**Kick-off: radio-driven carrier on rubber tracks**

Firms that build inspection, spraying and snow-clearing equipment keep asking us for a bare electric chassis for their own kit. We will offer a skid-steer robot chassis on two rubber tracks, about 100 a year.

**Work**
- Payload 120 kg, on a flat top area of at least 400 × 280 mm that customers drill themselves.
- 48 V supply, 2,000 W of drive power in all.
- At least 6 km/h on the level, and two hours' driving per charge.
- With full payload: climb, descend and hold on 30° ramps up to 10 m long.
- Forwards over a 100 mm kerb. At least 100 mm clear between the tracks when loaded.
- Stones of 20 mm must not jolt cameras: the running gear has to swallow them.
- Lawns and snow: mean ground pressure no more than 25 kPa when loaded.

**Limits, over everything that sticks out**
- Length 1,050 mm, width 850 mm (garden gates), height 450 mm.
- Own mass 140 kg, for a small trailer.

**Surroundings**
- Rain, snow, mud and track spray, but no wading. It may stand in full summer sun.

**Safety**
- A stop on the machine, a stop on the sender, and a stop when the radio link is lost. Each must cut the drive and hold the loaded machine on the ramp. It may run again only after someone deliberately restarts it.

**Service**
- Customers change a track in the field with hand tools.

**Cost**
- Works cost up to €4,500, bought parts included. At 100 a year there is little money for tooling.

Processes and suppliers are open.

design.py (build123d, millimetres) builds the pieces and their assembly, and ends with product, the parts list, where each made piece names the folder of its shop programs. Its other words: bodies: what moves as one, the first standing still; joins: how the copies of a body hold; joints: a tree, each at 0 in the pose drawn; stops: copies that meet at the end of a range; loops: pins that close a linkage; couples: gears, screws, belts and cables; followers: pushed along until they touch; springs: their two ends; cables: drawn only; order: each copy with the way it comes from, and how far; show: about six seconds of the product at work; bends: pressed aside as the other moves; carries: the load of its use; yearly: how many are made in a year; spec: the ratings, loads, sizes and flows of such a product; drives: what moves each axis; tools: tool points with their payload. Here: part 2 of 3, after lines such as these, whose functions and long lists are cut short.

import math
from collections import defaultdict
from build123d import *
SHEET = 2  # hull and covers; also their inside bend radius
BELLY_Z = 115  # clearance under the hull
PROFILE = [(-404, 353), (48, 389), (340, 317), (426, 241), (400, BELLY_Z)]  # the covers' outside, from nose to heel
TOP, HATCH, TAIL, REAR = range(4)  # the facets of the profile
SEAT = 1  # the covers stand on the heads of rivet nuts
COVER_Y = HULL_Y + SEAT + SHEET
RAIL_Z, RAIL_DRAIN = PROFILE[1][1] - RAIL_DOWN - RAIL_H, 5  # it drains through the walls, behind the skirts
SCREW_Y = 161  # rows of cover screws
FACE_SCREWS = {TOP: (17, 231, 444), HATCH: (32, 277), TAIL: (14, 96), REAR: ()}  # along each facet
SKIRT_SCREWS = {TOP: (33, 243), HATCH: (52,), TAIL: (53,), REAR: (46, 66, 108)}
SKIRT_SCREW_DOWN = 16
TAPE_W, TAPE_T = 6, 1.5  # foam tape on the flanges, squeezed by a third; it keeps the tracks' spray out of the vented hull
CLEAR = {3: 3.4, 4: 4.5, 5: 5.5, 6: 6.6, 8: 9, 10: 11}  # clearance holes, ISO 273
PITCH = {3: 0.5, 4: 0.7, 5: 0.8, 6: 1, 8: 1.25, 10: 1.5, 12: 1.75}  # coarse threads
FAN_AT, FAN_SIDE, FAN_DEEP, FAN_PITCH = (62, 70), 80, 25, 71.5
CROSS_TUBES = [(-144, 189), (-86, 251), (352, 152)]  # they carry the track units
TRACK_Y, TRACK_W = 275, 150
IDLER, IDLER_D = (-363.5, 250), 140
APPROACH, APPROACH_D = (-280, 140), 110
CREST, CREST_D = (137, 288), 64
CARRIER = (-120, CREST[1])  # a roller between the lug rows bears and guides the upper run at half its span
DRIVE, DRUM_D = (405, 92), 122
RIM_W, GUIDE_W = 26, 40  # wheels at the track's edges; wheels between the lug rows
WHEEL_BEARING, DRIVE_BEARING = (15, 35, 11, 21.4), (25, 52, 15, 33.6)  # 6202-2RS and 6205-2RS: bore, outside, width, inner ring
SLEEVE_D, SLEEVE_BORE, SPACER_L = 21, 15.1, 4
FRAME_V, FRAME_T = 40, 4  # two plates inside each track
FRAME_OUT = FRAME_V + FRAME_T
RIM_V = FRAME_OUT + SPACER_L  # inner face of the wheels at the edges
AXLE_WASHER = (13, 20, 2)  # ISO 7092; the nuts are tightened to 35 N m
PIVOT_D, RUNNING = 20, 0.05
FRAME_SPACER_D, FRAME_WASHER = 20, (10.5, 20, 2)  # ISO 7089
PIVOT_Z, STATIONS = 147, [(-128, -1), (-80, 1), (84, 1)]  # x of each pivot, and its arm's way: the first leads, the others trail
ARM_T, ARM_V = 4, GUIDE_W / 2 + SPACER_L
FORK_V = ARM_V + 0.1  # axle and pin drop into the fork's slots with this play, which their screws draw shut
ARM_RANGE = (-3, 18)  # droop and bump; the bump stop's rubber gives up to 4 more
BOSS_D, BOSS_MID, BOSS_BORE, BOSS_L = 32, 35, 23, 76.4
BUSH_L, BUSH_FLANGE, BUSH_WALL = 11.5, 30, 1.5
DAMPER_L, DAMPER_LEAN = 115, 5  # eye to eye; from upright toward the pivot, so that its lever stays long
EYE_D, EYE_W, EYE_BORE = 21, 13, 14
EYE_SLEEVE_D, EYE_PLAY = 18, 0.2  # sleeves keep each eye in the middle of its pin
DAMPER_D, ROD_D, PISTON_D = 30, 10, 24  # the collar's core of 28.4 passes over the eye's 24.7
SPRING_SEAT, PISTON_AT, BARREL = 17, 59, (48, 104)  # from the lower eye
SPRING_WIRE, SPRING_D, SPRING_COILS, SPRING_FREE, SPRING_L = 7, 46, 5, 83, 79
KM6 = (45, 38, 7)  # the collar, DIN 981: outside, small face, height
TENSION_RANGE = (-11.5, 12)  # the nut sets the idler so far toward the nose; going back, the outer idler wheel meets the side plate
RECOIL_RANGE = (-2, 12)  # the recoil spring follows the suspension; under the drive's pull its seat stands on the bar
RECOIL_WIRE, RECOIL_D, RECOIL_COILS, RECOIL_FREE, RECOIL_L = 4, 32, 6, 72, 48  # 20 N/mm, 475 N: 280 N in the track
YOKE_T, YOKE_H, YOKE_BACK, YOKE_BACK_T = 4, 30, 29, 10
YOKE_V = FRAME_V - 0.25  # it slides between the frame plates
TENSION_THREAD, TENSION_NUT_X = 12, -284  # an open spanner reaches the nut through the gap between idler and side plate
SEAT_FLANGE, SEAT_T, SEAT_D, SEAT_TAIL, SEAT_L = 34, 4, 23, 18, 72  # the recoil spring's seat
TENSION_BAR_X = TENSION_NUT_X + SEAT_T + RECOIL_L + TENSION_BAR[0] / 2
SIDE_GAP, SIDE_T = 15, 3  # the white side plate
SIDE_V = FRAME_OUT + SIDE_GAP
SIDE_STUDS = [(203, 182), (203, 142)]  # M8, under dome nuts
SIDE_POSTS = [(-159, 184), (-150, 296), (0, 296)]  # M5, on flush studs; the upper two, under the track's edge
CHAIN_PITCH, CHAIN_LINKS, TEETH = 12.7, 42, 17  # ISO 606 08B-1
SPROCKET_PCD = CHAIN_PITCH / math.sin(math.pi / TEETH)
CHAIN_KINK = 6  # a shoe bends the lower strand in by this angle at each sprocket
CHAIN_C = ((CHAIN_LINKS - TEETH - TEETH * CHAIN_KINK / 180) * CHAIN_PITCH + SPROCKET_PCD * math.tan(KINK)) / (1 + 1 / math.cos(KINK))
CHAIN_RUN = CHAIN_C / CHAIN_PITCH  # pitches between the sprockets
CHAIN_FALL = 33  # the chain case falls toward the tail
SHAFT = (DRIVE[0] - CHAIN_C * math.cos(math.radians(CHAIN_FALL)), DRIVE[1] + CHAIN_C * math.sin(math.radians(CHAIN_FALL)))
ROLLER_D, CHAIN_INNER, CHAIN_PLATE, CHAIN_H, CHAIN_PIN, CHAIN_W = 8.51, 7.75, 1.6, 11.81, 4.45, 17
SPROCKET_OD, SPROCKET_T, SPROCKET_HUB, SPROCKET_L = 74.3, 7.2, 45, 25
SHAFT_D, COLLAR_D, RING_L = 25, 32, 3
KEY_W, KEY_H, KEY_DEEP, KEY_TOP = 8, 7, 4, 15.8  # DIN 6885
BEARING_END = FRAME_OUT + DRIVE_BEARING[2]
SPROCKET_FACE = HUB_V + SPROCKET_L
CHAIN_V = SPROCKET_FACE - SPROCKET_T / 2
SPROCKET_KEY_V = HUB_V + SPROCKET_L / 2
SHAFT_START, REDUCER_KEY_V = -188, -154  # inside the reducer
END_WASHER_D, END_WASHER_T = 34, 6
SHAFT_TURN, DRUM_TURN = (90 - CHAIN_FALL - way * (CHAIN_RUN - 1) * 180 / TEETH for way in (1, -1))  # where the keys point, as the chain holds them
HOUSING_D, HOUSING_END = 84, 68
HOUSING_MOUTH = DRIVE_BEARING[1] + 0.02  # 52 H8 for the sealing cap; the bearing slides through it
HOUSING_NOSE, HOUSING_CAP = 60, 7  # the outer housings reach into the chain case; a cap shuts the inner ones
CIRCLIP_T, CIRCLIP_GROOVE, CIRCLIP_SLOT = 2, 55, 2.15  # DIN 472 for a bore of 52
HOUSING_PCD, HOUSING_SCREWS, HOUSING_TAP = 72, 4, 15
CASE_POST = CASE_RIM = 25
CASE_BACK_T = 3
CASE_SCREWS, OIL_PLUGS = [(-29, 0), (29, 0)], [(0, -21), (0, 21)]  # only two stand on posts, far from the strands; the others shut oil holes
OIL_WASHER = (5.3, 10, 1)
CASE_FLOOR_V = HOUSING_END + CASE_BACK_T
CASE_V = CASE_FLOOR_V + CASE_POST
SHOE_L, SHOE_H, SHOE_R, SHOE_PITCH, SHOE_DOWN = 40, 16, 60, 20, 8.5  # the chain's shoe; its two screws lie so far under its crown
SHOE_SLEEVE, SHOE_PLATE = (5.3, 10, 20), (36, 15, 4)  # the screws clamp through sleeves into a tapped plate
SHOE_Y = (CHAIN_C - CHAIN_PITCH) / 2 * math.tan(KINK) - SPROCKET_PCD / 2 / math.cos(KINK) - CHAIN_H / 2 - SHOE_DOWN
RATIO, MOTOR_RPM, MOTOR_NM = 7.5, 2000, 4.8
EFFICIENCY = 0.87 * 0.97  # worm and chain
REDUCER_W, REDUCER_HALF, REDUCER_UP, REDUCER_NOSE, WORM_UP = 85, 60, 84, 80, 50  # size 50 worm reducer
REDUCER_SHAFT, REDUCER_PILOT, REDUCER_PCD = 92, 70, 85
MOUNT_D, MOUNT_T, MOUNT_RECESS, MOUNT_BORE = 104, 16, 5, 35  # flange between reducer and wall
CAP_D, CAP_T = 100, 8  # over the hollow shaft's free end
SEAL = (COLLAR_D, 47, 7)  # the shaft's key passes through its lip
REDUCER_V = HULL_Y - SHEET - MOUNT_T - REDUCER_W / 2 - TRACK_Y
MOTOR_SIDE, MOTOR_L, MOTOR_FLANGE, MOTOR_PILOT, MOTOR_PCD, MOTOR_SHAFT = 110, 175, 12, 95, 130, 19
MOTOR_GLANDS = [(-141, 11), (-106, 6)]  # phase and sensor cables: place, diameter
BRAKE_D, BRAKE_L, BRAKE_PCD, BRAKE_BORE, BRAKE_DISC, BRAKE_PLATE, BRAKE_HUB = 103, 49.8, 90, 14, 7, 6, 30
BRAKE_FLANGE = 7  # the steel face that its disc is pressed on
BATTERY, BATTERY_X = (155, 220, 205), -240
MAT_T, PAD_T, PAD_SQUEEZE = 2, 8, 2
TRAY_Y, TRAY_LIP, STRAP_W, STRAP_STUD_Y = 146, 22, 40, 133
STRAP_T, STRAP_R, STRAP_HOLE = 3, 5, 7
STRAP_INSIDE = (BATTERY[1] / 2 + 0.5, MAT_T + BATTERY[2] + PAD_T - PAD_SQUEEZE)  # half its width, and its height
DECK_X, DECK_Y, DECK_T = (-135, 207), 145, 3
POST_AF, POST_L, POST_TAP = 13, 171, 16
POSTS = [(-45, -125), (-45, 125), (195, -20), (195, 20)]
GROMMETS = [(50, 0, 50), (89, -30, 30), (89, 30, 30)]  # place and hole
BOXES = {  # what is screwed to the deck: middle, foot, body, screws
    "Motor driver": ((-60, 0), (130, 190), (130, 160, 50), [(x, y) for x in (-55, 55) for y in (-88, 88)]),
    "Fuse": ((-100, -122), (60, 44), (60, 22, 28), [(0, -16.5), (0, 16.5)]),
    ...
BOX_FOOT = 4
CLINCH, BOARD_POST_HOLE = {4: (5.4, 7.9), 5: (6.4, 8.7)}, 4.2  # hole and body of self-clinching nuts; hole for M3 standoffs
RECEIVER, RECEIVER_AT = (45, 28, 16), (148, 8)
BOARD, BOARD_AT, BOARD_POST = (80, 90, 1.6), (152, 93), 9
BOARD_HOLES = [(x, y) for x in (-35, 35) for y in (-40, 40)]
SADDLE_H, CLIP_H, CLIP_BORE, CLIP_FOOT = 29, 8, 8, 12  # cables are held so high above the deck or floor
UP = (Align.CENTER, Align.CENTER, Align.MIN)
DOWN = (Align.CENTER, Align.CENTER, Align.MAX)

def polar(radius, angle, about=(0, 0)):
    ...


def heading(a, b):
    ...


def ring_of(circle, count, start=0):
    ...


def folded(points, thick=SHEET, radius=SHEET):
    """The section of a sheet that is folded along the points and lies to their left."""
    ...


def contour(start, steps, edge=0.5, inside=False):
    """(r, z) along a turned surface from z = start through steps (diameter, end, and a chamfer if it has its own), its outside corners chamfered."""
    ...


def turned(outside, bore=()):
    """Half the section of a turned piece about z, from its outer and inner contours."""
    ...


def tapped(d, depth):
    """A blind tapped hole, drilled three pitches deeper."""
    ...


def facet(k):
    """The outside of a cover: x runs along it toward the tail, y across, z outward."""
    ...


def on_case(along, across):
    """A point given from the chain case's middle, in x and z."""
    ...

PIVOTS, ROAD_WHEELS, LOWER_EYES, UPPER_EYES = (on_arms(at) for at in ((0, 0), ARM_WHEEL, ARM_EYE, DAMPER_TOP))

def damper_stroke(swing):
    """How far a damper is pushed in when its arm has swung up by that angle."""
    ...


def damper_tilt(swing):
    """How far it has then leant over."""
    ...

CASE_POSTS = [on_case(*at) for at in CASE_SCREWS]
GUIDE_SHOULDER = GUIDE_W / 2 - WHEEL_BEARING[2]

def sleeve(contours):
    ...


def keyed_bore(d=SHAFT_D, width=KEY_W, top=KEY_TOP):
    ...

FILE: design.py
# ================================================================ battery and deck
def make_battery_tray():
    half = BATTERY[0] / 2 + SHEET + 0.5
    with BuildPart() as tray:
        extrude(Plane.XZ * folded([(-half, TRAY_LIP), (-half, 0), (half, 0), (half, TRAY_LIP)]), TRAY_Y, both=True)
        with Locations((0, -STRAP_STUD_Y), (0, STRAP_STUD_Y)):
            Cylinder(CLEAR[6] / 2, 2 * SHEET, mode=Mode.SUBTRACT)
    return tray.part


def make_battery_strap():
    half, top = STRAP_INSIDE
    with BuildPart() as strap:
        extrude(Plane.YZ * folded([(-TRAY_Y, 0), (-half, 0), (-half, top), (half, top), (half, 0), (TRAY_Y, 0)], STRAP_T, STRAP_R), STRAP_W / 2, both=True)
        with Locations((0, -STRAP_STUD_Y), (0, STRAP_STUD_Y)):
            Cylinder(STRAP_HOLE / 2, 2 * STRAP_T, mode=Mode.SUBTRACT)
    return strap.part


def make_battery_mat():
    with BuildPart() as mat:
        with BuildSketch():
            RectangleRounded(BATTERY[0] - 6, BATTERY[1] - 6, 5)
        extrude(amount=MAT_T)
    return mat.part


def make_strap_pad():
    with BuildPart() as pad:
        with BuildSketch():
            RectangleRounded(STRAP_W, STRAP_W, 3)
        extrude(amount=PAD_T)
    return pad.part


def make_deck_post():
    with BuildPart() as post:
        with BuildSketch():
            RegularPolygon(POST_AF / 2, 6, major_radius=False)
        extrude(amount=POST_L)
        with Locations(Pos(0, 0, POST_L), Rot(180, 0, 0)):
            add(tapped(6, POST_TAP), mode=Mode.SUBTRACT)
    return post.part


UNIT_FEET = [(at[0] + x, at[1] + y) for at, _, _, screws in BOXES.values() for x, y in screws]
BOARD_FEET = [(BOARD_AT[0] + x, BOARD_AT[1] + y) for x, y in BOARD_HOLES]


def make_deck():
    """It carries the electrics and spreads the driver's heat; its top lies on z = 0."""
    with BuildPart() as deck:
        with BuildSketch():
            with Locations((sum(DECK_X) / 2, 0)):
                RectangleRounded(DECK_X[1] - DECK_X[0], 2 * DECK_Y, 6)
            for x, y, d in [*GROMMETS, *[(*at, CLINCH[4][0]) for at in UNIT_FEET], *[(*at, BOARD_POST_HOLE) for at in BOARD_FEET], *[(*at, CLEAR[6]) for at in POSTS]]:
                with Locations((x, y)):
                    Circle(d / 2, mode=Mode.SUBTRACT)
        extrude(amount=-DECK_T)
    return deck.part


def make_interface_board():
    with BuildPart() as board:
        Box(*BOARD, align=UP)
        with Locations(*BOARD_HOLES):
            Cylinder(1.6, BOARD[2], align=UP, mode=Mode.SUBTRACT)
    return board.part


# ================================================================ bought units
def make_chain():
    radius = SPROCKET_PCD / 2
    wrapped = CHAIN_RUN / 2 + TEETH * (180 + CHAIN_KINK) / 360  # pitches from the upper strand's middle to where the lower one begins

    def pin(s):
        if s < CHAIN_RUN / 2:
            return CHAIN_C / 2 + s * CHAIN_PITCH, radius
        on_wheel = polar(radius, 90 - (min(s, wrapped) - CHAIN_RUN / 2) * 360 / TEETH, (CHAIN_C, 0))
        return polar(max(0, s - wrapped) * CHAIN_PITCH, 180 - CHAIN_KINK, on_wheel)

    half = [pin(k + 0.5) for k in range(CHAIN_LINKS // 2)]
    pins = half + [(CHAIN_C - x, y) for x, y in half[::-1]]
    links = [Location(((a[0] + b[0]) / 2, (a[1] + b[1]) / 2, 0), heading(a, b)) for a, b in zip(pins, pins[1:] + pins[:1])]
    with BuildPart() as chain:
        for row, inside in ((links[::2], CHAIN_INNER / 2), (links[1::2], CHAIN_INNER / 2 + CHAIN_PLATE + 0.2)):
            with BuildSketch(Plane.XY.offset(inside), Plane.XY.offset(-inside - CHAIN_PLATE)):
                with Locations(*row):
                    SlotCenterToCenter(CHAIN_PITCH, CHAIN_H)
            extrude(amount=CHAIN_PLATE)
        with Locations(*pins):
            Cylinder(ROLLER_D / 2, CHAIN_INNER)
            Cylinder(CHAIN_PIN / 2, CHAIN_W)
    return chain.part


def make_sprocket():
    """The teeth lie about z = 0 and the hub points to +z; the keyway and a tooth gap point along +x."""
    seat, pitch, tip, face = 0.505 * ROLLER_D, SPROCKET_PCD / 2, SPROCKET_OD / 2, SPROCKET_T / 2
    flank = polar(seat, 113, (pitch, 0))
    crown = polar(8, 23, flank)
    with BuildPart() as sprocket:
        revolve(turned([(tip - 6, -face), (tip, 1.6 - face), (tip, face - 1.6), (tip - 6, face), (SPROCKET_HUB / 2, face), (SPROCKET_HUB / 2, SPROCKET_L - face)]), Axis.Z)
        with BuildSketch(mode=Mode.PRIVATE) as gap:
            with BuildLine():
                ThreePointArc(flank, (pitch - seat, 0), (flank[0], -flank[1]))
                Polyline((flank[0], -flank[1]), (crown[0], -crown[1]), crown, flank)
            make_face()
        with BuildSketch():
            with PolarLocations(0, TEETH):
                add(gap.sketch)
        extrude(amount=face, both=True, mode=Mode.SUBTRACT)
        extrude(keyed_bore(), SPROCKET_L, both=True, mode=Mode.SUBTRACT)
    return sprocket.part


WORM = [(27, REDUCER_NOSE - 25), (30, REDUCER_NOSE + 25), (20, REDUCER_NOSE + 50)]  # inside the reducer
WORM_WHEEL_D, WORM_WHEEL_W, HOLLOW_D = 69, 24, 40
WORM_AXIS = Plane((-REDUCER_NOSE, WORM_UP, 0), x_dir=(0, 0, 1), z_dir=(1, 0, 0))  # from the motor's face inward


def make_reducer_case():
    """The output turns about z; y is up."""
    with BuildPart() as case:
        with BuildSketch():
            with Locations((0, (REDUCER_UP - REDUCER_HALF) / 2)):
                RectangleRounded(2 * REDUCER_HALF, REDUCER_UP + REDUCER_HALF, 12)
        extrude(amount=REDUCER_W / 2 - 6, both=True)
        Cylinder(50, REDUCER_W)
        Cylinder(REDUCER_PILOT / 2, REDUCER_W + 5)
        with Locations(*[(0, y, 0) for y in (-REDUCER_HALF, REDUCER_UP)]):
            with GridLocations(14, 1, 7, 1):
                Box(8, 10, REDUCER_W - 28, mode=Mode.SUBTRACT)  # cooling ribs
        with BuildSketch(WORM_AXIS):
            RectangleRounded(MOTOR_SIDE, MOTOR_SIDE, 8)
            with Locations(*ring_of(MOTOR_PCD, 4, 45)):
                Circle(4, mode=Mode.SUBTRACT)  # M8
        extrude(amount=MOTOR_FLANGE)
        with Locations(WORM_AXIS):
            Cylinder(33, REDUCER_NOSE - REDUCER_HALF + 10, align=UP)
            Cylinder(MOTOR_PILOT / 2, 5, align=UP, mode=Mode.SUBTRACT)
        add(WORM_AXIS * sleeve((contour(0, [(d + 0.1, z) for d, z in WORM], 0.02), ())), mode=Mode.SUBTRACT)
        Cylinder(WORM_WHEEL_D / 2 + 1, WORM_WHEEL_W + 0.2, mode=Mode.SUBTRACT)
        Cylinder(HOLLOW_D / 2 + 0.05, REDUCER_SHAFT, mode=Mode.SUBTRACT)
        with Locations(*[(x, y, z) for x, y in ring_of(REDUCER_PCD, 4, 45) for z in (-REDUCER_W / 2, REDUCER_W / 2)]):
            Cylinder(4, 28, mode=Mode.SUBTRACT)  # M8
    return case.part


def make_reducer_worm():
    """z runs from the motor's face inward."""
    with BuildPart() as worm:
        revolve(turned(contour(6, WORM, 0.3)), Axis.Z)
        extrude(keyed_bore(MOTOR_SHAFT, 6, 12.3), 44, dir=(0, 0, 1), mode=Mode.SUBTRACT)
    return worm.part


def make_reducer_wheel():
    half = REDUCER_SHAFT / 2
    with BuildPart() as output:
        revolve(turned(contour(-half, [(HOLLOW_D, -WORM_WHEEL_W / 2), (WORM_WHEEL_D, WORM_WHEEL_W / 2), (HOLLOW_D, half)])), Axis.Z)
        extrude(keyed_bore(), half, both=True, mode=Mode.SUBTRACT)
    return output.part


def make_reducer_cap():
    with BuildPart() as cap:
        revolve(turned(contour(0, [(CAP_D, CAP_T)]), [(REDUCER_PILOT / 2 + 0.1, 0), (REDUCER_PILOT / 2 + 0.1, MOUNT_RECESS), (0, MOUNT_RECESS), (0, CAP_T)]), Axis.Z)
        with Locations(*ring_of(REDUCER_PCD, 4, 45)):
            Cylinder(CLEAR[8] / 2, CAP_T, align=UP, mode=Mode.SUBTRACT)
    return cap.part


ROTOR = [(BRAKE_BORE, -MOTOR_L), (20, 25 - MOTOR_L), (56, -25), (20, 4), (MOTOR_SHAFT, 40)]


def make_motor_stator():
    """The flange's face lies on z = 0, the shaft points to +z, the cables leave along +x."""
    with BuildPart() as stator:
        with BuildSketch() as outline:
            Rectangle(MOTOR_SIDE, MOTOR_SIDE)
            chamfer(outline.vertices(), 30)
        extrude(amount=-MOTOR_L)
        with BuildSketch(Plane.XY.offset(-MOTOR_L + 80)):
            with Locations(*[Location((x, y, 0), angle) for angle in (90, 180, 270) for k in range(-2, 3) for x, y in [polar(9 * k, angle + 90, polar(MOTOR_SIDE / 2, angle))]]):
                Rectangle(8, 4)
        extrude(amount=65, both=True, mode=Mode.SUBTRACT)  # cooling fins
        with BuildSketch():
            RectangleRounded(MOTOR_SIDE, MOTOR_SIDE, 8)
            with Locations(*ring_of(MOTOR_PCD, 4, 45)):
                Circle(CLEAR[8] / 2, mode=Mode.SUBTRACT)
        extrude(amount=-MOTOR_FLANGE)
        Cylinder(MOTOR_PILOT / 2, 4, align=UP)
        for z, d in MOTOR_GLANDS:
            with Locations((MOTOR_SIDE / 2, 0, z)):
                Cylinder(d / 2 + 4, 10, rotation=(0, 90, 0))
        revolve(turned(contour(-MOTOR_L, [(d + 0.1 + (d > 50), z) for d, z in ROTOR[1:4]], 0.02)), Axis.Z, mode=Mode.SUBTRACT)
        with Locations(*[(x, y, -MOTOR_L) for x, y in ring_of(BRAKE_PCD, 3, 180)]):
            Cylinder(2.5, 16, align=UP, mode=Mode.SUBTRACT)  # M5, for the brake
    return stator.part


def make_motor_rotor():
    """With the keys for reducer and brake."""
    with BuildPart() as rotor:
        revolve(turned(contour(-MOTOR_L - BRAKE_FLANGE - 22, ROTOR)), Axis.Z)
        with Locations((MOTOR_SHAFT / 2 - 0.5, 0, 23)):
            Box(6, 6, 28)
        with Locations((BRAKE_BORE / 2 - 0.5, 0, -MOTOR_L - BRAKE_FLANGE - 11)):
            Box(5, 5, 16)
    return rotor.part


BRAKE_COIL = BRAKE_FLANGE + BRAKE_DISC + BRAKE_PLATE + 0.2
BRAKE_LEAD = BRAKE_COIL + 9  # where its leads leave


def make_brake_body():
    """Its flange lies on z = 0; the leads leave along +x."""
    with BuildPart() as body:
        for start, end in ((0, BRAKE_FLANGE), (BRAKE_COIL, BRAKE_L)):
            revolve(turned(contour(start, [(BRAKE_D, end)], 1), contour(start, [(BRAKE_HUB + 1, end)], inside=True)), Axis.Z)
        with Locations(*ring_of(BRAKE_PCD, 3, 180)):
            Cylinder(4.5, BRAKE_COIL + 1, align=UP)
            Cylinder(2.65, BRAKE_L, align=UP, mode=Mode.SUBTRACT)
    return body.part


def make_brake_plate():
    with BuildPart() as plate:
        with BuildSketch(Plane.XY.offset(BRAKE_FLANGE + BRAKE_DISC)):
            Circle(BRAKE_D / 2 - 0.5)
            Circle(BRAKE_HUB / 2 + 0.5, mode=Mode.SUBTRACT)
            with Locations(*ring_of(BRAKE_PCD, 3, 180)):
                Circle(4.7, mode=Mode.SUBTRACT)
        extrude(amount=BRAKE_PLATE)
    return plate.part


def make_brake_disc():
    with BuildPart() as disc:
        with Locations((0, 0, BRAKE_FLANGE)):
            Cylinder(BRAKE_PCD / 2 - 5.5, BRAKE_DISC, align=UP)
            Cylinder(BRAKE_HUB / 2, 20, align=UP)
        extrude(keyed_bore(BRAKE_BORE, 5, 9.3), BRAKE_L, both=True, mode=Mode.SUBTRACT)
    return disc.part


def make_damper_body():
    """z runs from the lower eye to the upper one; the eyes lie along y. The barrel is threaded for the spring's collar."""
    gland = PISTON_AT + damper_stroke(ARM_RANGE[0])
    with BuildPart() as body:
        revolve(turned(contour(BARREL[0], [(DAMPER_D, BARREL[1]), (EYE_W - 1, DAMPER_L - EYE_D / 2 + 3)])), Axis.Z)
        with Locations((0, 0, DAMPER_L)):
            Cylinder(EYE_D / 2, EYE_W, rotation=(90, 0, 0))
            Cylinder(EYE_BORE / 2, DAMPER_D, rotation=(90, 0, 0), mode=Mode.SUBTRACT)
        Cylinder(ROD_D / 2 + 0.03, gland, align=UP, mode=Mode.SUBTRACT)
        with Locations((0, 0, gland)):
            Cylinder(PISTON_D / 2 + 0.03, BARREL[1] - 6 - gland, align=UP, mode=Mode.SUBTRACT)
    return body.part


def make_damper_rod():
    with BuildPart() as rod:
        revolve(turned(contour(EYE_D / 2 - 3, [(EYE_W - 1, SPRING_SEAT - 4), (SPRING_D, SPRING_SEAT), (SPRING_D - 2 * SPRING_WIRE - 1, SPRING_SEAT + 3),
                                               (ROD_D, PISTON_AT), (PISTON_D, PISTON_AT + 8)], 0.3)), Axis.Z)
        Cylinder(EYE_D / 2, EYE_W, rotation=(90, 0, 0))
        Cylinder(EYE_BORE / 2, DAMPER_D, rotation=(90, 0, 0), mode=Mode.SUBTRACT)
    return rod.part


def make_bump_stop():
    top = BARREL[0] - damper_stroke(ARM_RANGE[1])
    return sleeve((contour(SPRING_SEAT + 3, [(DAMPER_D - 4, top)], 1.5), [(ROD_D / 2, SPRING_SEAT + 3), (ROD_D / 2, top)]))


def make_spring_collar():
    outside, face, high = KM6
    with BuildPart() as nut:
        revolve(turned([(outside / 2, 0), (outside / 2, high - 2), (face / 2, high)], [(DAMPER_D / 2, 0), (DAMPER_D / 2, high)]), Axis.Z)
        with PolarLocations(outside / 2, 4):
            Box(4, 5, 2 * high, mode=Mode.SUBTRACT)
    return nut.part


def make_battery():
    """With a covered terminal on each side and the charging lead's socket behind."""
    with BuildPart() as pack:
        Box(*BATTERY, align=UP)
        fillet(pack.edges(), 4)
        with Locations((45, -BATTERY[1] / 2 - 8, 190), (45, BATTERY[1] / 2 + 8, 190)):
            Box(30, 22, 18)
        with Locations((BATTERY[0] / 2, 0, 100)):
            Box(8, 18, 12)
    return pack.part


def deck_unit(name, plugs=(), round_body=False):
    """A unit on a flat foot, with its plugs and terminal covers: (x, y, z, length, width, height)."""
    _, foot, body, screws = BOXES[name]
    with BuildPart() as unit:
        with BuildSketch():
            RectangleRounded(*foot, 4)
            with Locations(*screws):
                Circle(CLEAR[4] / 2, mode=Mode.SUBTRACT)
        extrude(amount=BOX_FOOT)
        with BuildSketch():
            Circle(body[0] / 2) if round_body else RectangleRounded(*body[:2], 4)
        extrude(amount=body[2])
        if body[1] > 50:
            with Locations((0, 0, body[2])):
                with GridLocations(1, 10, 1, body[1] // 10 - 1):
                    Box(body[0], 5, 10, mode=Mode.SUBTRACT)  # cooling fins
        for plug in plugs:
            with Locations(plug[:3]):
                Box(*plug[3:])
    return unit.part


def make_motor_driver():
    return deck_unit("Motor driver", [(65, y, 36, 10, 20, 16) for y in (-14, 14)] + [(65, y, 32, 10, 12, 10) for y in (-34, 34, 56)] + [(25, -85, 35, 24, 14, 16), (-25, 85, 35, 24, 14, 16)])


def make_fuse():
    return deck_unit("Fuse")


def make_control_fuse():
    return deck_unit("Control fuse")


def make_contactor():
    return deck_unit("Contactor", [(0, 0, 35, 60, 16, 16), (0, 22, 48, 12, 8, 10)], round_body=True)


def make_converter():
    return deck_unit("Converter", [(x, 0, 29, 12, 30, 10) for x in (-22, 22)])


def make_receiver():
    with BuildPart() as receiver:
        Box(*RECEIVER, align=UP)
        fillet(receiver.edges().filter_by(Axis.Z), 3)
    return receiver.part


def make_fan_frame():
    """Its outlet lies on z = 0."""
    with BuildPart() as frame:
        with BuildSketch():
            RectangleRounded(FAN_SIDE, FAN_SIDE, 4)
            Circle(38.2, mode=Mode.SUBTRACT)
            with GridLocations(FAN_PITCH, FAN_PITCH, 2, 2):
                Circle(2.15, mode=Mode.SUBTRACT)
        extrude(amount=FAN_DEEP)
        with PolarLocations(0, 2):
            Box(FAN_SIDE - 2, 4, 3, align=UP, rotation=(0, 0, 45))
            Box(FAN_SIDE - 2, 4, 3, align=UP, rotation=(0, 0, -45))
        Cylinder(17.5, 3, align=UP)
        Cylinder(4, 16, align=UP)
    return frame.part


def make_fan_rotor():
    with BuildPart() as rotor:
        revolve(turned(contour(3.5, [(35, FAN_DEEP - 1)])), Axis.Z)
        with Locations((0, 0, 14)):
            with PolarLocations(26, 7):
                Box(20, 18, 1.2, rotation=(45, 0, 0))
        Cylinder(4.05, 16, align=UP, mode=Mode.SUBTRACT)
    return rotor.part


def make_stop_button_body():
    """Panel fittings have the panel's front at z = 0."""
    with BuildPart() as body:
        revolve(turned(contour(-17, [(22, 0), (29.5, 11)])), Axis.Z)
        with Locations((0, 0, 11)):
            Cylinder(8.05, 14, align=DOWN, mode=Mode.SUBTRACT)
    return body.part


def make_stop_button_head():
    with BuildPart() as head:
        revolve(turned([(8, 2), (8, 20), (20, 20), (20, 33), (14, 39)]), Axis.Z)
    return head.part


def make_stop_button_contacts():
    with BuildPart() as block:
        with Locations((0, 0, -11)):
            Box(38, 30, 36, align=DOWN)
            Cylinder(11, 6, align=DOWN, mode=Mode.SUBTRACT)
    return block.part


def make_isolator_body():
    with BuildPart() as body:
        revolve(turned(contour(-36, [(50, -SHEET), (22, 14)])), Axis.Z)
        with Locations((0, -12, -36), (0, 12, -36)):
            Box(16, 16, 12)
        with Locations((0, 0, 14)):
            Cylinder(5.05, 14, align=DOWN, mode=Mode.SUBTRACT)
        Cylinder(7.05, 4.1, align=UP, mode=Mode.SUBTRACT)
    return body.part


def make_isolator_key():
    with BuildPart() as key:
        Cylinder(5, 18, align=UP)
        with Locations((0, 0, 15)):
            Box(20, 7, 14, align=UP)
        fillet(key.edges().filter_by(Axis.Y), 3)
        Cylinder(7, 4, align=UP)  # its collar keeps it in the switch
    return key.part


def make_button_body():
    with BuildPart() as body:
        revolve(turned(contour(-26, [(14, -15), (16, 0), (18, 2)], 0.3)), Axis.Z)
        with Locations((0, 0, -3)):
            Cylinder(6.05, 5, align=UP, mode=Mode.SUBTRACT)
    return body.part


def make_button_cap():
    return sleeve((contour(-0.5, [(12, 5)], 0.4), ()))


def make_charge_socket():
    with BuildPart() as socket:
        revolve(turned(contour(-SHEET - 12, [(16, -SHEET - 2.5), (19, -SHEET), (16, 9.5)], 0.3)), Axis.Z)
        with Locations((-3.8, 0, 9.5), (3.8, 0, 9.5)):
            Cylinder(1.25, 9, align=DOWN, mode=Mode.SUBTRACT)  # its live contacts lie sunk
    return socket.part


def make_aerial():
    with BuildPart() as aerial:
        revolve(turned(contour(-12, [(6, 0), (10, 10), (8, 30)])), Axis.Z)
    return aerial.part


def make_grommet(hole):
    """Its groove lies between z = 0 and the deck's underside."""
    return sleeve((contour(-DECK_T - 2, [(hole + 5, -DECK_T), (hole, 0), (hole + 5, 2)]), contour(-DECK_T - 2, [(hole - 5, 2)], inside=True)))


def make_cable_holder(height):
    """The cable runs along x, that high above the foot."""
    with BuildPart() as holder:
        Box(CLIP_FOOT, CLIP_FOOT, 2, align=UP)
        Box(5, CLIP_FOOT, height, align=UP)
        with Locations((0, 0, height)):
            Cylinder(CLIP_FOOT / 2, 5, rotation=(0, 90, 0))
            Cylinder(CLIP_BORE / 2, 5, rotation=(0, 90, 0), mode=Mode.SUBTRACT)
    return holder.part


def make_tape(length):
    with BuildPart() as tape:
        Box(length, TAPE_W, TAPE_T, align=UP)
    return tape.part


# ================================================================ standard parts
HEADS = {  # diameter (across flats on hexagon bolts), height, key
    "ISO7380": {4: (7.6, 2.2, 2.5), 5: (9.5, 2.75, 3), 6: (10.5, 3.3, 4), 8: (14, 4.4, 5), 10: (17.5, 5.5, 6)},
    "ISO4762": {3: (5.5, 3, 2.5), 4: (7, 4, 3), 5: (8.5, 5, 4), 6: (10, 6, 5), 8: (13, 8, 6), 10: (16, 10, 8)},
    "ISO4017": {8: (13, 5.3, 0), 12: (18, 7.5, 0)},
}
FLANGES = {5: (11.8, 1), 6: (13.6, 1.2), 8: (17.8, 1.5), 10: (21.9, 2)}  # of button heads to ISO 7380-2
NUTS = {  # across flats, height of the hexagon, whole height
    "ISO10511": {4: (7, 3.2, 5), 6: (10, 5.2, 7), 12: (18, 10.8, 14.4)},
    "DIN1587": {4: (7, 3.2, 8), 8: (13, 6.4, 16)},
}
SCREWS = {
    "Cover screw": ("ISO7380", 5, 16), "Handle screw": ("ISO7380", 5, 12), "Vent screw": ("ISO7380", 4, 16), "Fan screw": ("ISO7380", 4, 35),
    "Frame screw": ("ISO4762", 10, 120), "Tension screw": ("ISO4017", TENSION_THREAD, 100), "Housing screw": ("ISO7380", 6, 16), "Oil plug": ("ISO4762", 5, 6),
    "Side plate bolt": ("ISO4017", 8, 30), "Side plate screw": ("ISO7380", 5, 10), "Case screw": ("ISO4762", 5, 10), "Case back screw": ("ISO7380", 5, 20),
    "End screw": ("ISO7380", 8, 20), "Reducer screw": ("ISO7380", 8, 30), "Motor screw": ("ISO4762", 8, 25), "Brake screw": ("ISO4762", 5, 60),
    "Deck screw": ("ISO7380", 6, 16), "Unit screw": ("ISO4762", 4, 10), "Board screw": ("ISO4762", 3, 6),
}
FLANGE_SCREWS = {"Pivot screw": (10, 16), "Axle screw": (8, 16), "Pin screw": (6, 12), "Shoe screw": (5, 30)}
LOCK_NUTS = {"Wheel nut": ("ISO10511", 12), "Tension nut": ("ISO10511", TENSION_THREAD), "Strap nut": ("ISO10511", 6), "Fan nut": ("ISO10511", 4),
             "Side plate nut": ("DIN1587", 8), "Vent nut": ("DIN1587", 4)}
PANEL_NUTS = {"Stop button nut": (22, 1.5, 27, 6), "Isolator nut": (22, 1.5, 27, 5), "Start button nut": (16, 1, 18, 3), "Off button nut": (16, 1, 18, 3),
              "Charge socket nut": (16, 1, 18, 2), "Aerial nut": (6, 0.75, 8, 2)}  # thread, pitch, across flats, height
STANDOFFS = {"Case post": (5, 8, CASE_POST), "Side plate post": (5, 8, SIDE_GAP)}  # thread, across flats, length
STUDS = {"Floor stud": (6, 16), "Side plate stud": (5, 10)}
HIGH_TENSILE = ("Frame screw", "Tension screw", "Housing screw", "End screw", "Reducer screw", "Motor screw", "Brake screw", "Wheel nut", "Tension nut")  # class 10.9 and 10; the others are A2


def hexagon(flats):
    with BuildSketch() as outline:
        RegularPolygon(flats / 2, 6, major_radius=False)
    return outline.sketch


def make_screw(standard, d, length):
    wide, high, key = HEADS[standard][d]
    with BuildPart() as screw:
        revolve(turned([(d / 2 - 0.4, -length), (d / 2, 0.4 - length), (d / 2, 0)]), Axis.Z)
        if standard == "ISO4017":
            extrude(hexagon(wide), high)
        elif standard == "ISO4762":
            Cylinder(wide / 2, high, align=UP)
        else:
            with BuildSketch(Plane.XZ):
                with BuildLine():
                    Polyline((0.3 * wide / 1.3, high), (0, high), (0, 0), (wide / 2, 0), (wide / 2, 0.15 * high))
                    RadiusArc((wide / 2, 0.15 * high), (0.3 * wide / 1.3, high), -0.6 * wide)
                make_face()
            revolve(axis=Axis.Z)
        if key:
            extrude(Pos(0, 0, high) * hexagon(key), -0.55 * high, mode=Mode.SUBTRACT)
    return screw.part


def make_flange_screw(d, length):
    wide, thick = FLANGES[d]
    with BuildPart() as screw:
        add(make_screw("ISO7380", d, length))
        Cylinder(wide / 2, thick, align=UP)
    return screw.part


def make_nut(standard, d):
    flats, body, high = NUTS[standard][d]
    crown = 0.47 * flats
    with BuildPart() as nut:
        extrude(hexagon(flats), body)
        if standard == "DIN1587":
            Cylinder(crown, high, align=UP)
            fillet(nut.edges().sort_by(Axis.Z)[-1], 0.95 * crown)
        elif high > body:
            Cylinder(crown, high, align=UP)
        Cylinder(d / 2, 1.2 * d if standard == "DIN1587" else high, align=UP, mode=Mode.SUBTRACT)
    return nut.part


def make_panel_nut(d, pitch, flats, high):
    with BuildPart() as nut:
        extrude(hexagon(flats), high)
        Cylinder(d / 2, high, align=UP, mode=Mode.SUBTRACT)
    return nut.part


def make_standoff(d, flats, length):
    with BuildPart() as post:
        extrude(hexagon(flats), length)
        Cylinder(d / 2, length, align=UP, mode=Mode.SUBTRACT)
    return post.part


def make_clinch_nut(d):
    hole, body = CLINCH[d]
    return sleeve(([(hole / 2, -0.9), (hole / 2, 0), (body / 2, 0), (body / 2, 2)], [(d / 2, -0.9), (d / 2, 2)]))


def make_housing_cap():
    """Its shut face lies on z = 0."""
    rim = HOUSING_MOUTH / 2
    return sleeve(([(rim - 2, -HOUSING_CAP), (rim - 0.5, -HOUSING_CAP), (rim, 1 - HOUSING_CAP), (rim, 0)], [(rim - 2, -2), (0, -2), (0, 0)]))


def make_circlip():
    """As it lies in its groove, the gap at -y."""
    outer, wide, lug, gap, hole = CIRCLIP_GROOVE / 2, 4.7, 6.7, 7.6, 2.5
    with BuildPart() as ring:
        with BuildSketch():
            Circle(outer)
            with Locations((0, -0.2 * wide)):
                Circle(outer - 0.8 * wide, mode=Mode.SUBTRACT)
            with Locations((0, -outer)):
                Rectangle(gap + 4 * hole, 2 * lug)
                Rectangle(gap, 2 * lug, mode=Mode.SUBTRACT)
            Circle(outer, mode=Mode.INTERSECT)
            with Locations(*[(x * (gap / 2 + hole), lug - hole - outer) for x in (-1, 1)]):
                Circle(hole / 2, mode=Mode.SUBTRACT)
        extrude(amount=CIRCLIP_T)
    return ring.part


def make_rivet_nut():
    """Drawn before its thin neck folds to a collar behind the sheet."""
    return sleeve(([(3.05, -12), (3.45, -11.6), (3.45, 0), (5, 0), (5, SEAT)], [(2.5, -12), (2.5, -6.5), (2.8, -6.5), (2.8, SEAT)]))


def make_stud(d, length):
    return sleeve(([(d / 2, 0), (d / 2, length - 0.6), (d / 2 - 0.6, length)], ()))


def make_inner_ring(bore, outside, width, ring):
    return sleeve(([(ring / 2, 0), (ring / 2, width)], [(bore / 2, 0), (bore / 2, width)]))


def make_outer_ring(bore, outside, width, ring):
    return sleeve((contour(0, [(outside, width)], 0.3), [(ring / 2 + 0.25, 0), (ring / 2 + 0.25, width)]))

def make_bush():
    end, seat = BUSH_WALL - BUSH_L, BOSS_BORE / 2
    return sleeve(([(seat - 0.3, end), (seat, end + 0.6), (seat, 0), (BUSH_FLANGE / 2, 0), (BUSH_FLANGE / 2, BUSH_WALL)], [(PIVOT_D / 2, end), (PIVOT_D / 2, BUSH_WALL)]))


def make_ring(bore, outside, length):
    return sleeve(([(outside / 2, 0), (outside / 2, length)], [(bore / 2, 0), (bore / 2, length)]))


def make_shaft_seal():
    shaft, seat, wide = SEAL[0] / 2, SEAL[1] / 2, SEAL[2]
    return sleeve(([(seat - 1.5, 0), (seat, 0), (seat, wide)], [(seat - 1.5, wide - 2), (shaft + 2.5, wide - 2), (shaft + 2.5, 1), (shaft, 1), (shaft, 2.5), (shaft + 1, wide)]))


def make_key(length):
    """It lies along z, its back on x = 0."""
    with BuildPart() as key:
        with BuildSketch(Plane.YZ):
            SlotOverall(length, KEY_W, rotation=90)
        extrude(amount=KEY_H)
    return key.part


# ================================================================ where the copies stand, and how they go together
PLACES = defaultdict(list)
BODIES = {"hull": []}
JOINS, JOINTS, STOPS, LOOPS, COUPLES, FOLLOWERS, SPRINGS, BENDS, DRIVES, ROLLING, ORDER = ([] for _ in range(11))
ABOVE, BELOW, FORE, AFT, AXLE = Vector(0, 0, 1), Vector(0, 0, -1), Vector(-1, 0, 0), Vector(1, 0, 0), [0, 1, 0]
SIDES = {"left": -1, "right": 1}


def put(piece, place, body="hull"):
    PLACES[piece].append(place)
    name = f"{piece}-{len(PLACES[piece])}"
    BODIES.setdefault(body, []).append(name)
    return name


def step(names, way=None, travel=60):
    names = [names] if isinstance(names, str) else list(names)
    return {"put": names} if way is None else {"put": names, "from": list(way), "travel": travel}


def path(name, *moves):
    return {"put": [name], "path": [list(move) for move in moves]}


def group(name, steps):
    return {"group": name, "steps": steps}


def spot(side, at, v=0):
    return [at[0], side * (TRACK_Y + v), at[1]]


def across(side, at, v, way=1, turn=0):
    """In a track unit: the piece's z points outward (way = 1) or inward, and its x stands turn degrees above +x."""
    x, z = polar(1, turn)
    return Location(Plane(tuple(spot(side, at, v)), x_dir=(x, 0, z), z_dir=(0, side * way, 0)))


def upright(side, at, v, turn=0):
    """The same for a flat piece whose y is up."""
    return across(side, at, v, -side, turn)


def under(place):
    return place * Rot(180, 0, 0)


def bearing(kind, place, inner_body, outer_body):
    return [put(f"{kind} bearing inner ring", place, inner_body), put(f"{kind} bearing outer ring", place, outer_body)]


def hinge(name, on, at, axis=AXLE, **more):
    JOINTS.append({"name": name, "type": "hinge", "on": on, "moves": name, "at": at, "axis": axis, **more})


def hull_weldment():
    belly = put("Belly", Location())
    walls = {side: put(f"Hull side {name}", Location()) for name, side in SIDES.items()}
    tubes = [put("Cross tube", upright(1, at, -TRACK_Y)) for at in CROSS_TUBES]
    plugs = {side: [put("Tube plug", across(side, at, -FRAME_OUT)) for at in CROSS_TUBES] for side in walls}
    rail = put("Crest rail", under(Pos(PROFILE[1][0], 0, RAIL_Z)))
    ORDER.extend([step(belly), step(walls[-1], (0, -1, 0)), step(rail, (0, 1, 0)), step(walls[1], (0, 1, 0)), step(tubes, (0, 1, 0), 450),
                  *[step(row, (0, side, 0)) for side, row in plugs.items()]])
    for side, wall in walls.items():  # MIG
        JOINS.extend([other, wall, "weld"] for other in (belly, rail, *tubes))
        JOINS.extend([plug, tube, "weld"] for plug, tube in zip(plugs[side], tubes))
    studs = [put("Floor stud", Pos(x, y, BELLY_Z)) for x, y in [*POSTS, (BATTERY_X, -STRAP_STUD_Y), (BATTERY_X, STRAP_STUD_Y)]]
    JOINS.extend([stud, belly, "press"] for stud in studs)
    ORDER.append(step(studs, BELOW, 30))
    for side, wall in walls.items():
        for k in (TOP, HATCH, TAIL, REAR):
            for row, way in zip(cover_screw_places(k, side, -SHEET - SEAT), (facet(k).z_dir, (0, side, 0))):
                nuts = [put("Rivet nut", place) for place in row]
                JOINS.extend([nut, wall, "crimp"] for nut in nuts)
                ORDER.extend([step(nuts, way, 20)] if nuts else [])
    return belly, walls


def cover_screw_places(k, side, height):
    """Those in a cover's face and those in its skirt, that far outside it."""
    at = facet(k).location
    return ([at * Pos(s, side * SCREW_Y, height) for s in FACE_SCREWS[k]],
            [at * Location((s, side * (COVER_Y + height), -SKIRT_SCREW_DOWN), (-90 * side, 0, 0)) for s in SKIRT_SCREWS[k]])


def gear_motor(name, side):
    """Brake, motor and reducer, bolted to the wall, with the drive shaft."""
    out, rotor, shaft = Vector(0, side, 0), f"{name} rotor", f"{name} shaft"
    face = Location(Plane(tuple(spot(side, (SHAFT[0] - REDUCER_NOSE, SHAFT[1] + WORM_UP), REDUCER_V)), x_dir=-out, z_dir=AFT))
    back = under(face * Pos(0, 0, -MOTOR_L))
    case, worm, output = put("Reducer case", upright(side, SHAFT, REDUCER_V)), put("Reducer worm", face, rotor), put("Reducer wheel", upright(side, SHAFT, REDUCER_V, SHAFT_TURN), shaft)
    motor = [put("Motor stator", face), put("Motor rotor", face, rotor)]
    brake = [put("Brake body", back), put("Brake plate", back), put("Brake disc", back, rotor)]
    seat = across(side, SHAFT, REDUCER_V + REDUCER_W / 2)
    flange, seal = put("Reducer flange", seat), put("Shaft seal", seat * Pos(0, 0, MOUNT_RECESS + 1))
    free_end = across(side, SHAFT, REDUCER_V - REDUCER_W / 2, -1)
    JOINS.append([seal, flange, "press"])
    at = across(side, SHAFT, 0, 1, SHAFT_TURN)
    ORDER.extend([
        group(f"{name} flange", [step(flange), step(seal, -out, 30)]),
        group(f"{name} gear motor", [
            step([case, worm, output]), step(motor, FORE),
            step([put("Motor screw", under(face * Pos(x, y, -MOTOR_FLANGE))) for x, y in ring_of(MOTOR_PCD, 4, 45)], FORE, 200), step(brake, FORE),
            step([put("Brake screw", back * Pos(x, y, BRAKE_L)) for x, y in ring_of(BRAKE_PCD, 3, 180)], FORE, 70), step(f"@{name} flange", out, 30),
            step(put("Reducer cap", free_end), -out, 20), step([put("End screw", free_end * Pos(x, y, CAP_T)) for x, y in ring_of(REDUCER_PCD, 4, 45)], -out, 30)]),
        path(f"@{name} gear motor", out * -26, ABOVE * 55, AFT * 500),
        step([put("Reducer screw", seat * Pos(x, y, MOUNT_T + SHEET)) for x, y in ring_of(REDUCER_PCD, 4, 45)], out, 100),
        group(f"{name} drive shaft", [step(put("Drive shaft", at, shaft)), step(put("Reducer key", at * Pos(SHAFT_D / 2 - KEY_DEEP, 0, REDUCER_KEY_V), shaft), at.x_axis.direction, 20)]),
        step(f"@{name} drive shaft", out, 180)])
    hinge(f"{name} drive", "hull", spot(side, DRIVE))
    hinge(shaft, "hull", spot(side, SHAFT))
    hinge(rotor, "hull", list(face.position), list(AFT))
    COUPLES.append({"follows": rotor, "drive": shaft, "ratio": RATIO, "between": [worm, output], "unit": True})
    # With 120 kg on board, each side needs 37 N m to turn on the spot and 46 to climb 30 degrees, both for a short time; holding it on that slope takes 40, and its brake gives 60.
    rated = round(MOTOR_NM * RATIO * EFFICIENCY)
    DRIVES.append({"joint": f"{name} drive", "by": motor, "rated": rated, "peak": 2 * rated, "speed": round(6 * MOTOR_RPM / RATIO), "brake": True})


def guide_wheel(piece, axle, body, carrier, side, at):
    """A wheel between the lug rows; the shoulder of its axle is shut in between its bearings."""
    out = Vector(0, side, 0)
    disc, pin = put(piece, across(side, at, 0), body), put(axle, across(side, at, 0), carrier)
    rings = {way: bearing("Wheel", across(side, at, way * GUIDE_SHOULDER, way), carrier, body) for way in (1, -1)}
    JOINS.extend([pair[1], disc, "press"] for pair in rings.values())
    hinge(body, carrier, spot(side, at))
    ROLLING.append((side, body, disc))
    return [step(disc), step(rings[1], out, 30), step(pin, -out, 130), step(rings[-1], -out, 110)]


def edge_wheels(name, side, way):
    """Idler, approach wheel and crest roller on the outer (way = 1) or inner ends of their axles."""
    steps = []
    for piece, title, carrier, at in (("Idler wheel", "idler", f"{name} tension", IDLER), ("Approach wheel", "approach wheel", "hull", APPROACH), ("Crest roller", "crest roller", "hull", CREST)):
        out, body, base = Vector(0, side * way, 0), f"{name} {title} {'outer' if way > 0 else 'inner'}", across(side, at, way * RIM_V, way)
        disc = put(piece, base * Pos(0, 0, RIM_W / 2), body)
        rings = [bearing("Wheel", base * Pos(0, 0, z), carrier, body) for z in (0, RIM_W - WHEEL_BEARING[2])]
        JOINS.extend([pair[1], disc, "press"] for pair in rings)
        steps += [step(put("Wheel spacer", base * Pos(0, 0, -SPACER_L)), out)] if carrier == "hull" else []  # the idlers stand on their axle's shoulders, and leave it free to slide
        steps += [group(body, [step(disc), step(rings[0], -out, 20), step(put("Wheel spacer", base * Pos(0, 0, WHEEL_BEARING[2]), carrier), out, 30), step(rings[1], out, 20)]),
                  step(f"@{body}", out), step(put("Wheel washer", base * Pos(0, 0, RIM_W), carrier), out, 30),
                  step(put("Wheel nut", base * Pos(0, 0, RIM_W + AXLE_WASHER[2]), carrier), out, 30)]
        hinge(body, carrier, spot(side, at, way * (RIM_V + RIM_W / 2)))
        ROLLING.append((side, body, disc))
    return steps


def swing_arm(name, side, k):
    """Arm, road wheel and coil-over damper. Gives the steps that build them and put them on their pivot."""
    out, pivot, eye, top, trail = Vector(0, side, 0), PIVOTS[k], LOWER_EYES[k], UPPER_EYES[k], STATIONS[k][1]
    arm, barrel, rod = (f"{name} {part} {k + 1}" for part in ("arm", "damper", "damper rod"))
    x, z = polar(1, 90 + trail * DAMPER_LEAN)
    up = Vector(x, 0, z)
    at = Location(Plane(tuple(spot(side, eye)), x_dir=(z, 0, -x), z_dir=up))
    hinge(arm, "hull", spot(side, pivot), [0, -trail, 0], range=list(ARM_RANGE), holds_by="load")
    hinge(barrel, "hull", spot(side, top), [0, trail, 0], range=[damper_tilt(DAMPER_LEAN), damper_tilt(ARM_RANGE[1])])
    JOINTS.append({"name": rod, "type": "slide", "on": barrel, "moves": rod, "at": spot(side, eye), "axis": list(up), "range": [damper_stroke(a) for a in ARM_RANGE]})
    LOOPS.append({"between": [rod, arm], "at": spot(side, eye), "axis": AXLE})
    boss = put("Arm boss", across(side, pivot, 0), arm)
    plates = {way: put("Arm plate", upright(side, pivot, way * (FORK_V + ARM_T / 2)) * Rot(0, 90 - 90 * trail, 0), arm) for way in (1, -1)}
    bushes = {way: put("Arm bush", across(side, pivot, way * BOSS_L / 2, way), arm) for way in (1, -1)}
    JOINS.extend([*[[plate, boss, "weld"] for plate in plates.values()], *[[bush, boss, "press"] for bush in bushes.values()]])
    body, piston, bump = put("Damper body", at, barrel), put("Damper rod", at, rod), put("Bump stop", at, rod)
    spring, collar = put("Spring", at * Pos(0, 0, SPRING_SEAT)), put("Spring collar", at * Pos(0, 0, SPRING_SEAT + SPRING_L), barrel)
    SPRINGS.append({"copy": spring, "from": [barrel, list(at.position + up * (SPRING_SEAT + SPRING_L))], "to": [rod, list(at.position + up * SPRING_SEAT)]})
    JOINS.append([collar, body, "glue"])
    STOPS.extend([{"joint": arm, "at": ARM_RANGE[0], "between": [piston, body]}, {"joint": arm, "at": ARM_RANGE[1], "between": [bump, body]}])
    face = FORK_V + ARM_T
    hub = (EYE_W + EYE_PLAY) / 2
    return [
        group(f"{name} road wheel {k + 1}", [*guide_wheel("Road wheel", "Road axle", f"{name} road wheel {k + 1}", arm, side, ROAD_WHEELS[k]),
                                             *[step(put("Wheel spacer", across(side, ROAD_WHEELS[k], way * GUIDE_W / 2, way), arm), out * way, 20) for way in (1, -1)]]),
        group(barrel, [step([body, piston, bump]), step(spring, up, 110), step(collar, up, 40),
                       step([put("Lower damper pin", across(side, eye, 0), arm), put("Upper damper pin", across(side, top, 0))], out, 70),
                       *[step([put("Lower eye spacer", across(side, eye, way * hub, way), rod), put("Upper eye spacer", across(side, top, way * hub, way))], out * way, 40) for way in (1, -1)]]),
        group(arm, [step(boss), *[step(plate, out * way, 30) for way, plate in plates.items()], *[step(bush, out * way, 20) for way, bush in bushes.items()],
                    step(f"@{name} road wheel {k + 1}", BELOW, 110), step(f"@{barrel}", ABOVE),
                    *[step([put(screw, across(side, end, way * face, way), arm) for screw, end in (("Axle screw", ROAD_WHEELS[k]), ("Pin screw", eye))], out * way, 30) for way in (1, -1)]]),
        step(f"@{arm}", out, 150)]


def frame_plate(name, side, way):
    """With its bearing housings; the outer one carries the drive shaft too, and the side plate's bolts and posts."""
    out = Vector(0, side * way, 0)
    plate = put("Frame plate", upright(side, (0, 0), way * (FRAME_V + FRAME_T / 2)))
    steps = [step(plate)]
    for at, body in [(DRIVE, "drive"), (SHAFT, "shaft")][:1 + (way > 0)]:
        base, title = across(side, at, 0, way), f"{name} {body} housing {way}"
        housing, rings = put("Bearing housing", base), bearing("Drive", base * Pos(0, 0, FRAME_OUT), f"{name} {body}", "hull")
        clip = put("Circlip", base * Pos(0, 0, BEARING_END))
        JOINS.extend([[rings[1], housing, "press"], [clip, housing, "snap"]])
        fitted = [step(housing), step(rings, out, 40), step(clip, out, 25)]
        if way < 0:
            cap = put("Housing cap", base * Pos(0, 0, CASE_FLOOR_V))
            JOINS.append([cap, housing, "press"])
            fitted.append(step(cap, out, 25))
        steps += [group(title, fitted), step(f"@{title}", out, 30),
                  step([put("Housing screw", under(base * Pos(x, y, FRAME_V))) for x, y in ring_of(HOUSING_PCD, HOUSING_SCREWS)], -out, 30)]
    if way > 0:
        studs = [put("Side plate stud", across(side, at, FRAME_V)) for at in SIDE_POSTS]
        JOINS.extend([stud, plate, "press"] for stud in studs)
        steps += [step([*[put("Side plate bolt", across(side, at, FRAME_V, -1)) for at in SIDE_STUDS], *studs], -out, 40),
                  step([put("Side plate post", across(side, at, FRAME_OUT)) for at in SIDE_POSTS], out, 20)]
    return plate, steps


def drive_wheel(name, side):
    out, body, at = Vector(0, side, 0), f"{name} drive", across(side, DRIVE, 0, 1, DRUM_TURN)
    drum = put("Drive wheel", at, body)
    return drum, [step(put("Drive axle", at, body)), step(put("Drum key", at * Pos(SHAFT_D / 2 - KEY_DEEP, 0, 0), body), at.x_axis.direction, 20),
                  step(drum, out, 140), step(put("Drum sleeve", at * Pos(0, 0, GUIDE_W / 2), body), out, 80)]


def tensioner(name, side):
    """The idler's axle slides in the frame. A spring pushes it forward through seat, nut, screw and yoke; the nut is turned until the seat stands 2 off the bar.
    Gives the steps that join them, with the nut run back and the spring all but free."""
    out, slider, recoil, setting = Vector(0, side, 0), f"{name} tension", f"{name} recoil", f"{name} tension nut"

    def line(x):
        return Location(Plane(tuple(spot(side, (x, IDLER[1]))), x_dir=ABOVE, z_dir=AFT))

    back, face = line(IDLER[0] + YOKE_BACK), line(TENSION_NUT_X)
    yoke, bolt = put("Yoke back", back, slider), put("Tension screw", under(back * Pos(0, 0, -YOKE_BACK_T)), slider)
    cheeks = {way: put("Yoke cheek", upright(side, IDLER, way * (YOKE_V - YOKE_T / 2)), slider) for way in (1, -1)}
    JOINS.extend([cheek, yoke, "weld"] for cheek in cheeks.values())  # TIG
    nut, seat, bar = put("Tension nut", under(face), setting), put("Spring seat", face, recoil), put("Tension bar", line(TENSION_BAR_X))
    spring, ends = put("Recoil spring", face * Pos(0, 0, SEAT_T)), [list(face.position + AFT * (SEAT_T + length)) for length in (RECOIL_L, 0)]
    SPRINGS.append({"copy": spring, "from": ["hull", ends[0]], "to": [recoil, ends[1]]})
    JOINTS.append({"name": recoil, "type": "slide", "on": "hull", "moves": recoil, "at": ends[0], "axis": list(FORE), "range": list(RECOIL_RANGE), "holds_by": "load"})  # the track's pull
    STOPS.append({"joint": recoil, "at": RECOIL_RANGE[0], "between": [seat, bar]})
    lead = PITCH[TENSION_THREAD]
    JOINTS.append({"name": slider, "type": "slide", "on": recoil, "moves": slider, "at": list(face.position), "axis": list(FORE), "range": list(TENSION_RANGE)})
    JOINTS.append({"name": setting, "type": "screw", "on": slider, "moves": setting, "at": list(face.position), "axis": list(AFT), "pitch": lead,
                   "range": [360 * mm / lead for mm in TENSION_RANGE]})
    FOLLOWERS.append({"joint": slider, "between": [nut, seat], "pushed": True})  # the nut pushes it forward off the seat; the track or a hand pushes it back
    return [group(f"{name} yoke", [step(yoke), *[step(cheek, out * way, 20) for way, cheek in cheeks.items()]]), step(f"@{name} yoke"),
            step(bolt, FORE, 150), *[step(copy, AFT, 80) for copy in (nut, seat, spring, bar)], step(put("Idler axle", upright(side, IDLER, 0), slider), out, 140)]


def carrier_roller(name, side):
    """The roller under the upper run, on its axle."""
    out = Vector(0, side, 0)
    return [*guide_wheel("Carrier roller", "Carrier axle", f"{name} carrier roller", "hull", side, CARRIER),
            *[step(put("Carrier sleeve", across(side, CARRIER, way * GUIDE_W / 2, way)), out * way, 40) for way in (1, -1)]]


def frame_screws(side, way):
    """Those that hold the pivots and the carrier's axle to one frame plate."""
    ends = [*[("Pivot screw", at) for at in PIVOTS], ("Axle screw", CARRIER)]
    return step([put(screw, across(side, at, way * FRAME_OUT, way)) for screw, at in ends], (0, side * way, 0), 70)


def track_unit(name, side):
    """Built on the bench from the inner plate outward, then slid over the drive shaft, its pilots into the cross tubes."""
    out = Vector(0, side, 0)
    (inner, steps), (outer, outer_steps) = frame_plate(name, side, -1), frame_plate(name, side, 1)
    drum, drum_steps = drive_wheel(name, side)
    standing = (("Wheel axle", (APPROACH, CREST)), ("Pivot", PIVOTS), ("Frame spacer", CROSS_TUBES))
    steps += [step([put(piece, across(side, at, 0)) for piece, places in standing for at in places], out, 140),
              group(f"{name} carrier", carrier_roller(name, side)), step(f"@{name} carrier", out, 140), frame_screws(side, -1),
              *[s for k in range(len(STATIONS)) for s in swing_arm(name, side, k)],
              group(f"{name} idler", tensioner(name, side)), step(f"@{name} idler", out, 190),
              group(f"{name} drive wheel", drum_steps), step(f"@{name} drive wheel", out, 160),
              group(f"{name} outer plate", outer_steps), step(f"@{name} outer plate", out, 70), frame_screws(side, 1), *edge_wheels(name, side, -1)]
    track = put("Track", upright(side, (0, 0), 0))
    ORDER.extend([group(f"{name} track unit", steps), step(f"@{name} track unit", out, 200),
                  step([put("Frame washer", across(side, at, FRAME_OUT)) for at in CROSS_TUBES], out),
                  step([put("Frame screw", across(side, at, FRAME_OUT + FRAME_WASHER[2])) for at in CROSS_TUBES], out, 160),
                  # With the outer wheels still off and the idler set back, the loop is hooked over the drive wheel first, then swung in at the nose.
                  # Its lugs cross only the road wheels and the carrier, which takes 17 of the 36 that the idler frees.
                  {"put": [track], "in_place": "wound"},
                  *edge_wheels(name, side, 1)])
    COUPLES.extend({"follows": body, "drive": f"{name} drive", "between": [disc, drum], "belt": track} for s, body, disc in ROLLING if s == side)
    BENDS.extend([track, disc] for s, body, disc in ROLLING if s == side and "idler" in body)


def chain_shoe(side):
    """The steps that put the shoe on the chain case's back."""
    out, at, wide = Vector(0, side, 0), on_case(0, SHOE_Y), SHOE_SLEEVE[2]
    screws = [on_case(way * SHOE_PITCH / 2, SHOE_Y) for way in (-1, 1)]
    return [step(put("Case back", upright(side, on_case(0, 0), HOUSING_END + CASE_BACK_T / 2, -CHAIN_FALL))),
            step(put("Shoe plate", upright(side, at, HOUSING_END - SHOE_PLATE[2] / 2, -CHAIN_FALL)), -out, 20),
            step(put("Chain shoe", upright(side, at, CASE_FLOOR_V + wide / 2, -CHAIN_FALL)), out, 30),
            step([put("Shoe sleeve", across(side, at, CASE_FLOOR_V)) for at in screws], out, 30),
            step([put("Shoe screw", across(side, at, CASE_FLOOR_V + wide)) for at in screws], out, 40)]


def outboard(name, side):
    """Side plate, chain stage and chain case."""
    out = Vector(0, side, 0)
    ORDER.extend([step([put("Side plate sleeve", across(side, at, FRAME_OUT)) for at in SIDE_STUDS], out),
                  group(f"{name} case back", chain_shoe(side)),
                  group(f"{name} side plate", [
                      step(put("Side plate", upright(side, (0, 0), SIDE_V + SIDE_T / 2))), step([put("Case back screw", across(side, at, SIDE_V, -1)) for at in CASE_POSTS], -out, 30),
                      step([put("Case spacer", across(side, at, SIDE_V + SIDE_T)) for at in CASE_POSTS], out, 30), step(f"@{name} case back", out, 30),
                      step([put("Case post", across(side, at, CASE_FLOOR_V, 1, -CHAIN_FALL)) for at in CASE_POSTS], out, 30)]),
                  step(f"@{name} side plate", out),
                  step([*[put("Side plate screw", across(side, at, SIDE_V + SIDE_T)) for at in SIDE_POSTS], *[put("Side plate nut", across(side, at, SIDE_V + SIDE_T)) for at in SIDE_STUDS]], out, 40)])
    sprockets = []
    for at, turn, body in ((SHAFT, SHAFT_TURN, f"{name} shaft"), (DRIVE, DRUM_TURN, f"{name} drive")):
        base = across(side, at, 0, 1, turn)
        sprockets.append(put("Sprocket", under(base * Pos(0, 0, CHAIN_V)), body))
        screw = put("End screw", base * Pos(0, 0, SPROCKET_FACE + END_WASHER_T), body)
        JOINS.append([screw, next(copy for copy in BODIES[body] if copy.startswith(("Drive shaft", "Drive axle"))), "glue"])
        ORDER.extend([step(put("Sprocket ring", base * Pos(0, 0, BEARING_END), body), out),
                      path(put("Sprocket key", base * Pos(SHAFT_D / 2 - KEY_DEEP, 0, SPROCKET_KEY_V), body), base.x_axis.direction * 5, out * 50), step(sprockets[-1], out),
                      step(put("End washer", base * Pos(0, 0, SPROCKET_FACE), body), out, 30), step(screw, out, 30)])
    chain, middle = put("Chain", upright(side, SHAFT, CHAIN_V, -CHAIN_FALL)), across(side, on_case(0, 0), CASE_V, 1, -CHAIN_FALL)
    COUPLES.append({"follows": f"{name} shaft", "drive": f"{name} drive", "between": sprockets, "belt": chain})
    face, rim = put("Case face", middle), put("Case rim", middle)
    holes = [middle * Pos(*at) for at in OIL_PLUGS]
    nuts = [put("Oil nut", under(hole)) for hole in holes]
    JOINS.extend([[rim, face, "weld"], *[[nut, face, "press"] for nut in nuts]])  # TIG, ground flush
    ORDER.extend([{"put": [chain], "in_place": "wound"},
                  group(f"{name} chain case", [step(face), step([rim, *nuts], -out, 30), step([put("Oil washer", hole * Pos(0, 0, SHEET)) for hole in holes], out, 20),
                                               step([put("Oil plug", hole * Pos(0, 0, SHEET + OIL_WASHER[2])) for hole in holes], out, 20)]),
                  step(f"@{name} chain case", out, 40),
                  step([put("Case screw", across(side, at, CASE_V + SHEET)) for at in CASE_POSTS], out, 30)])
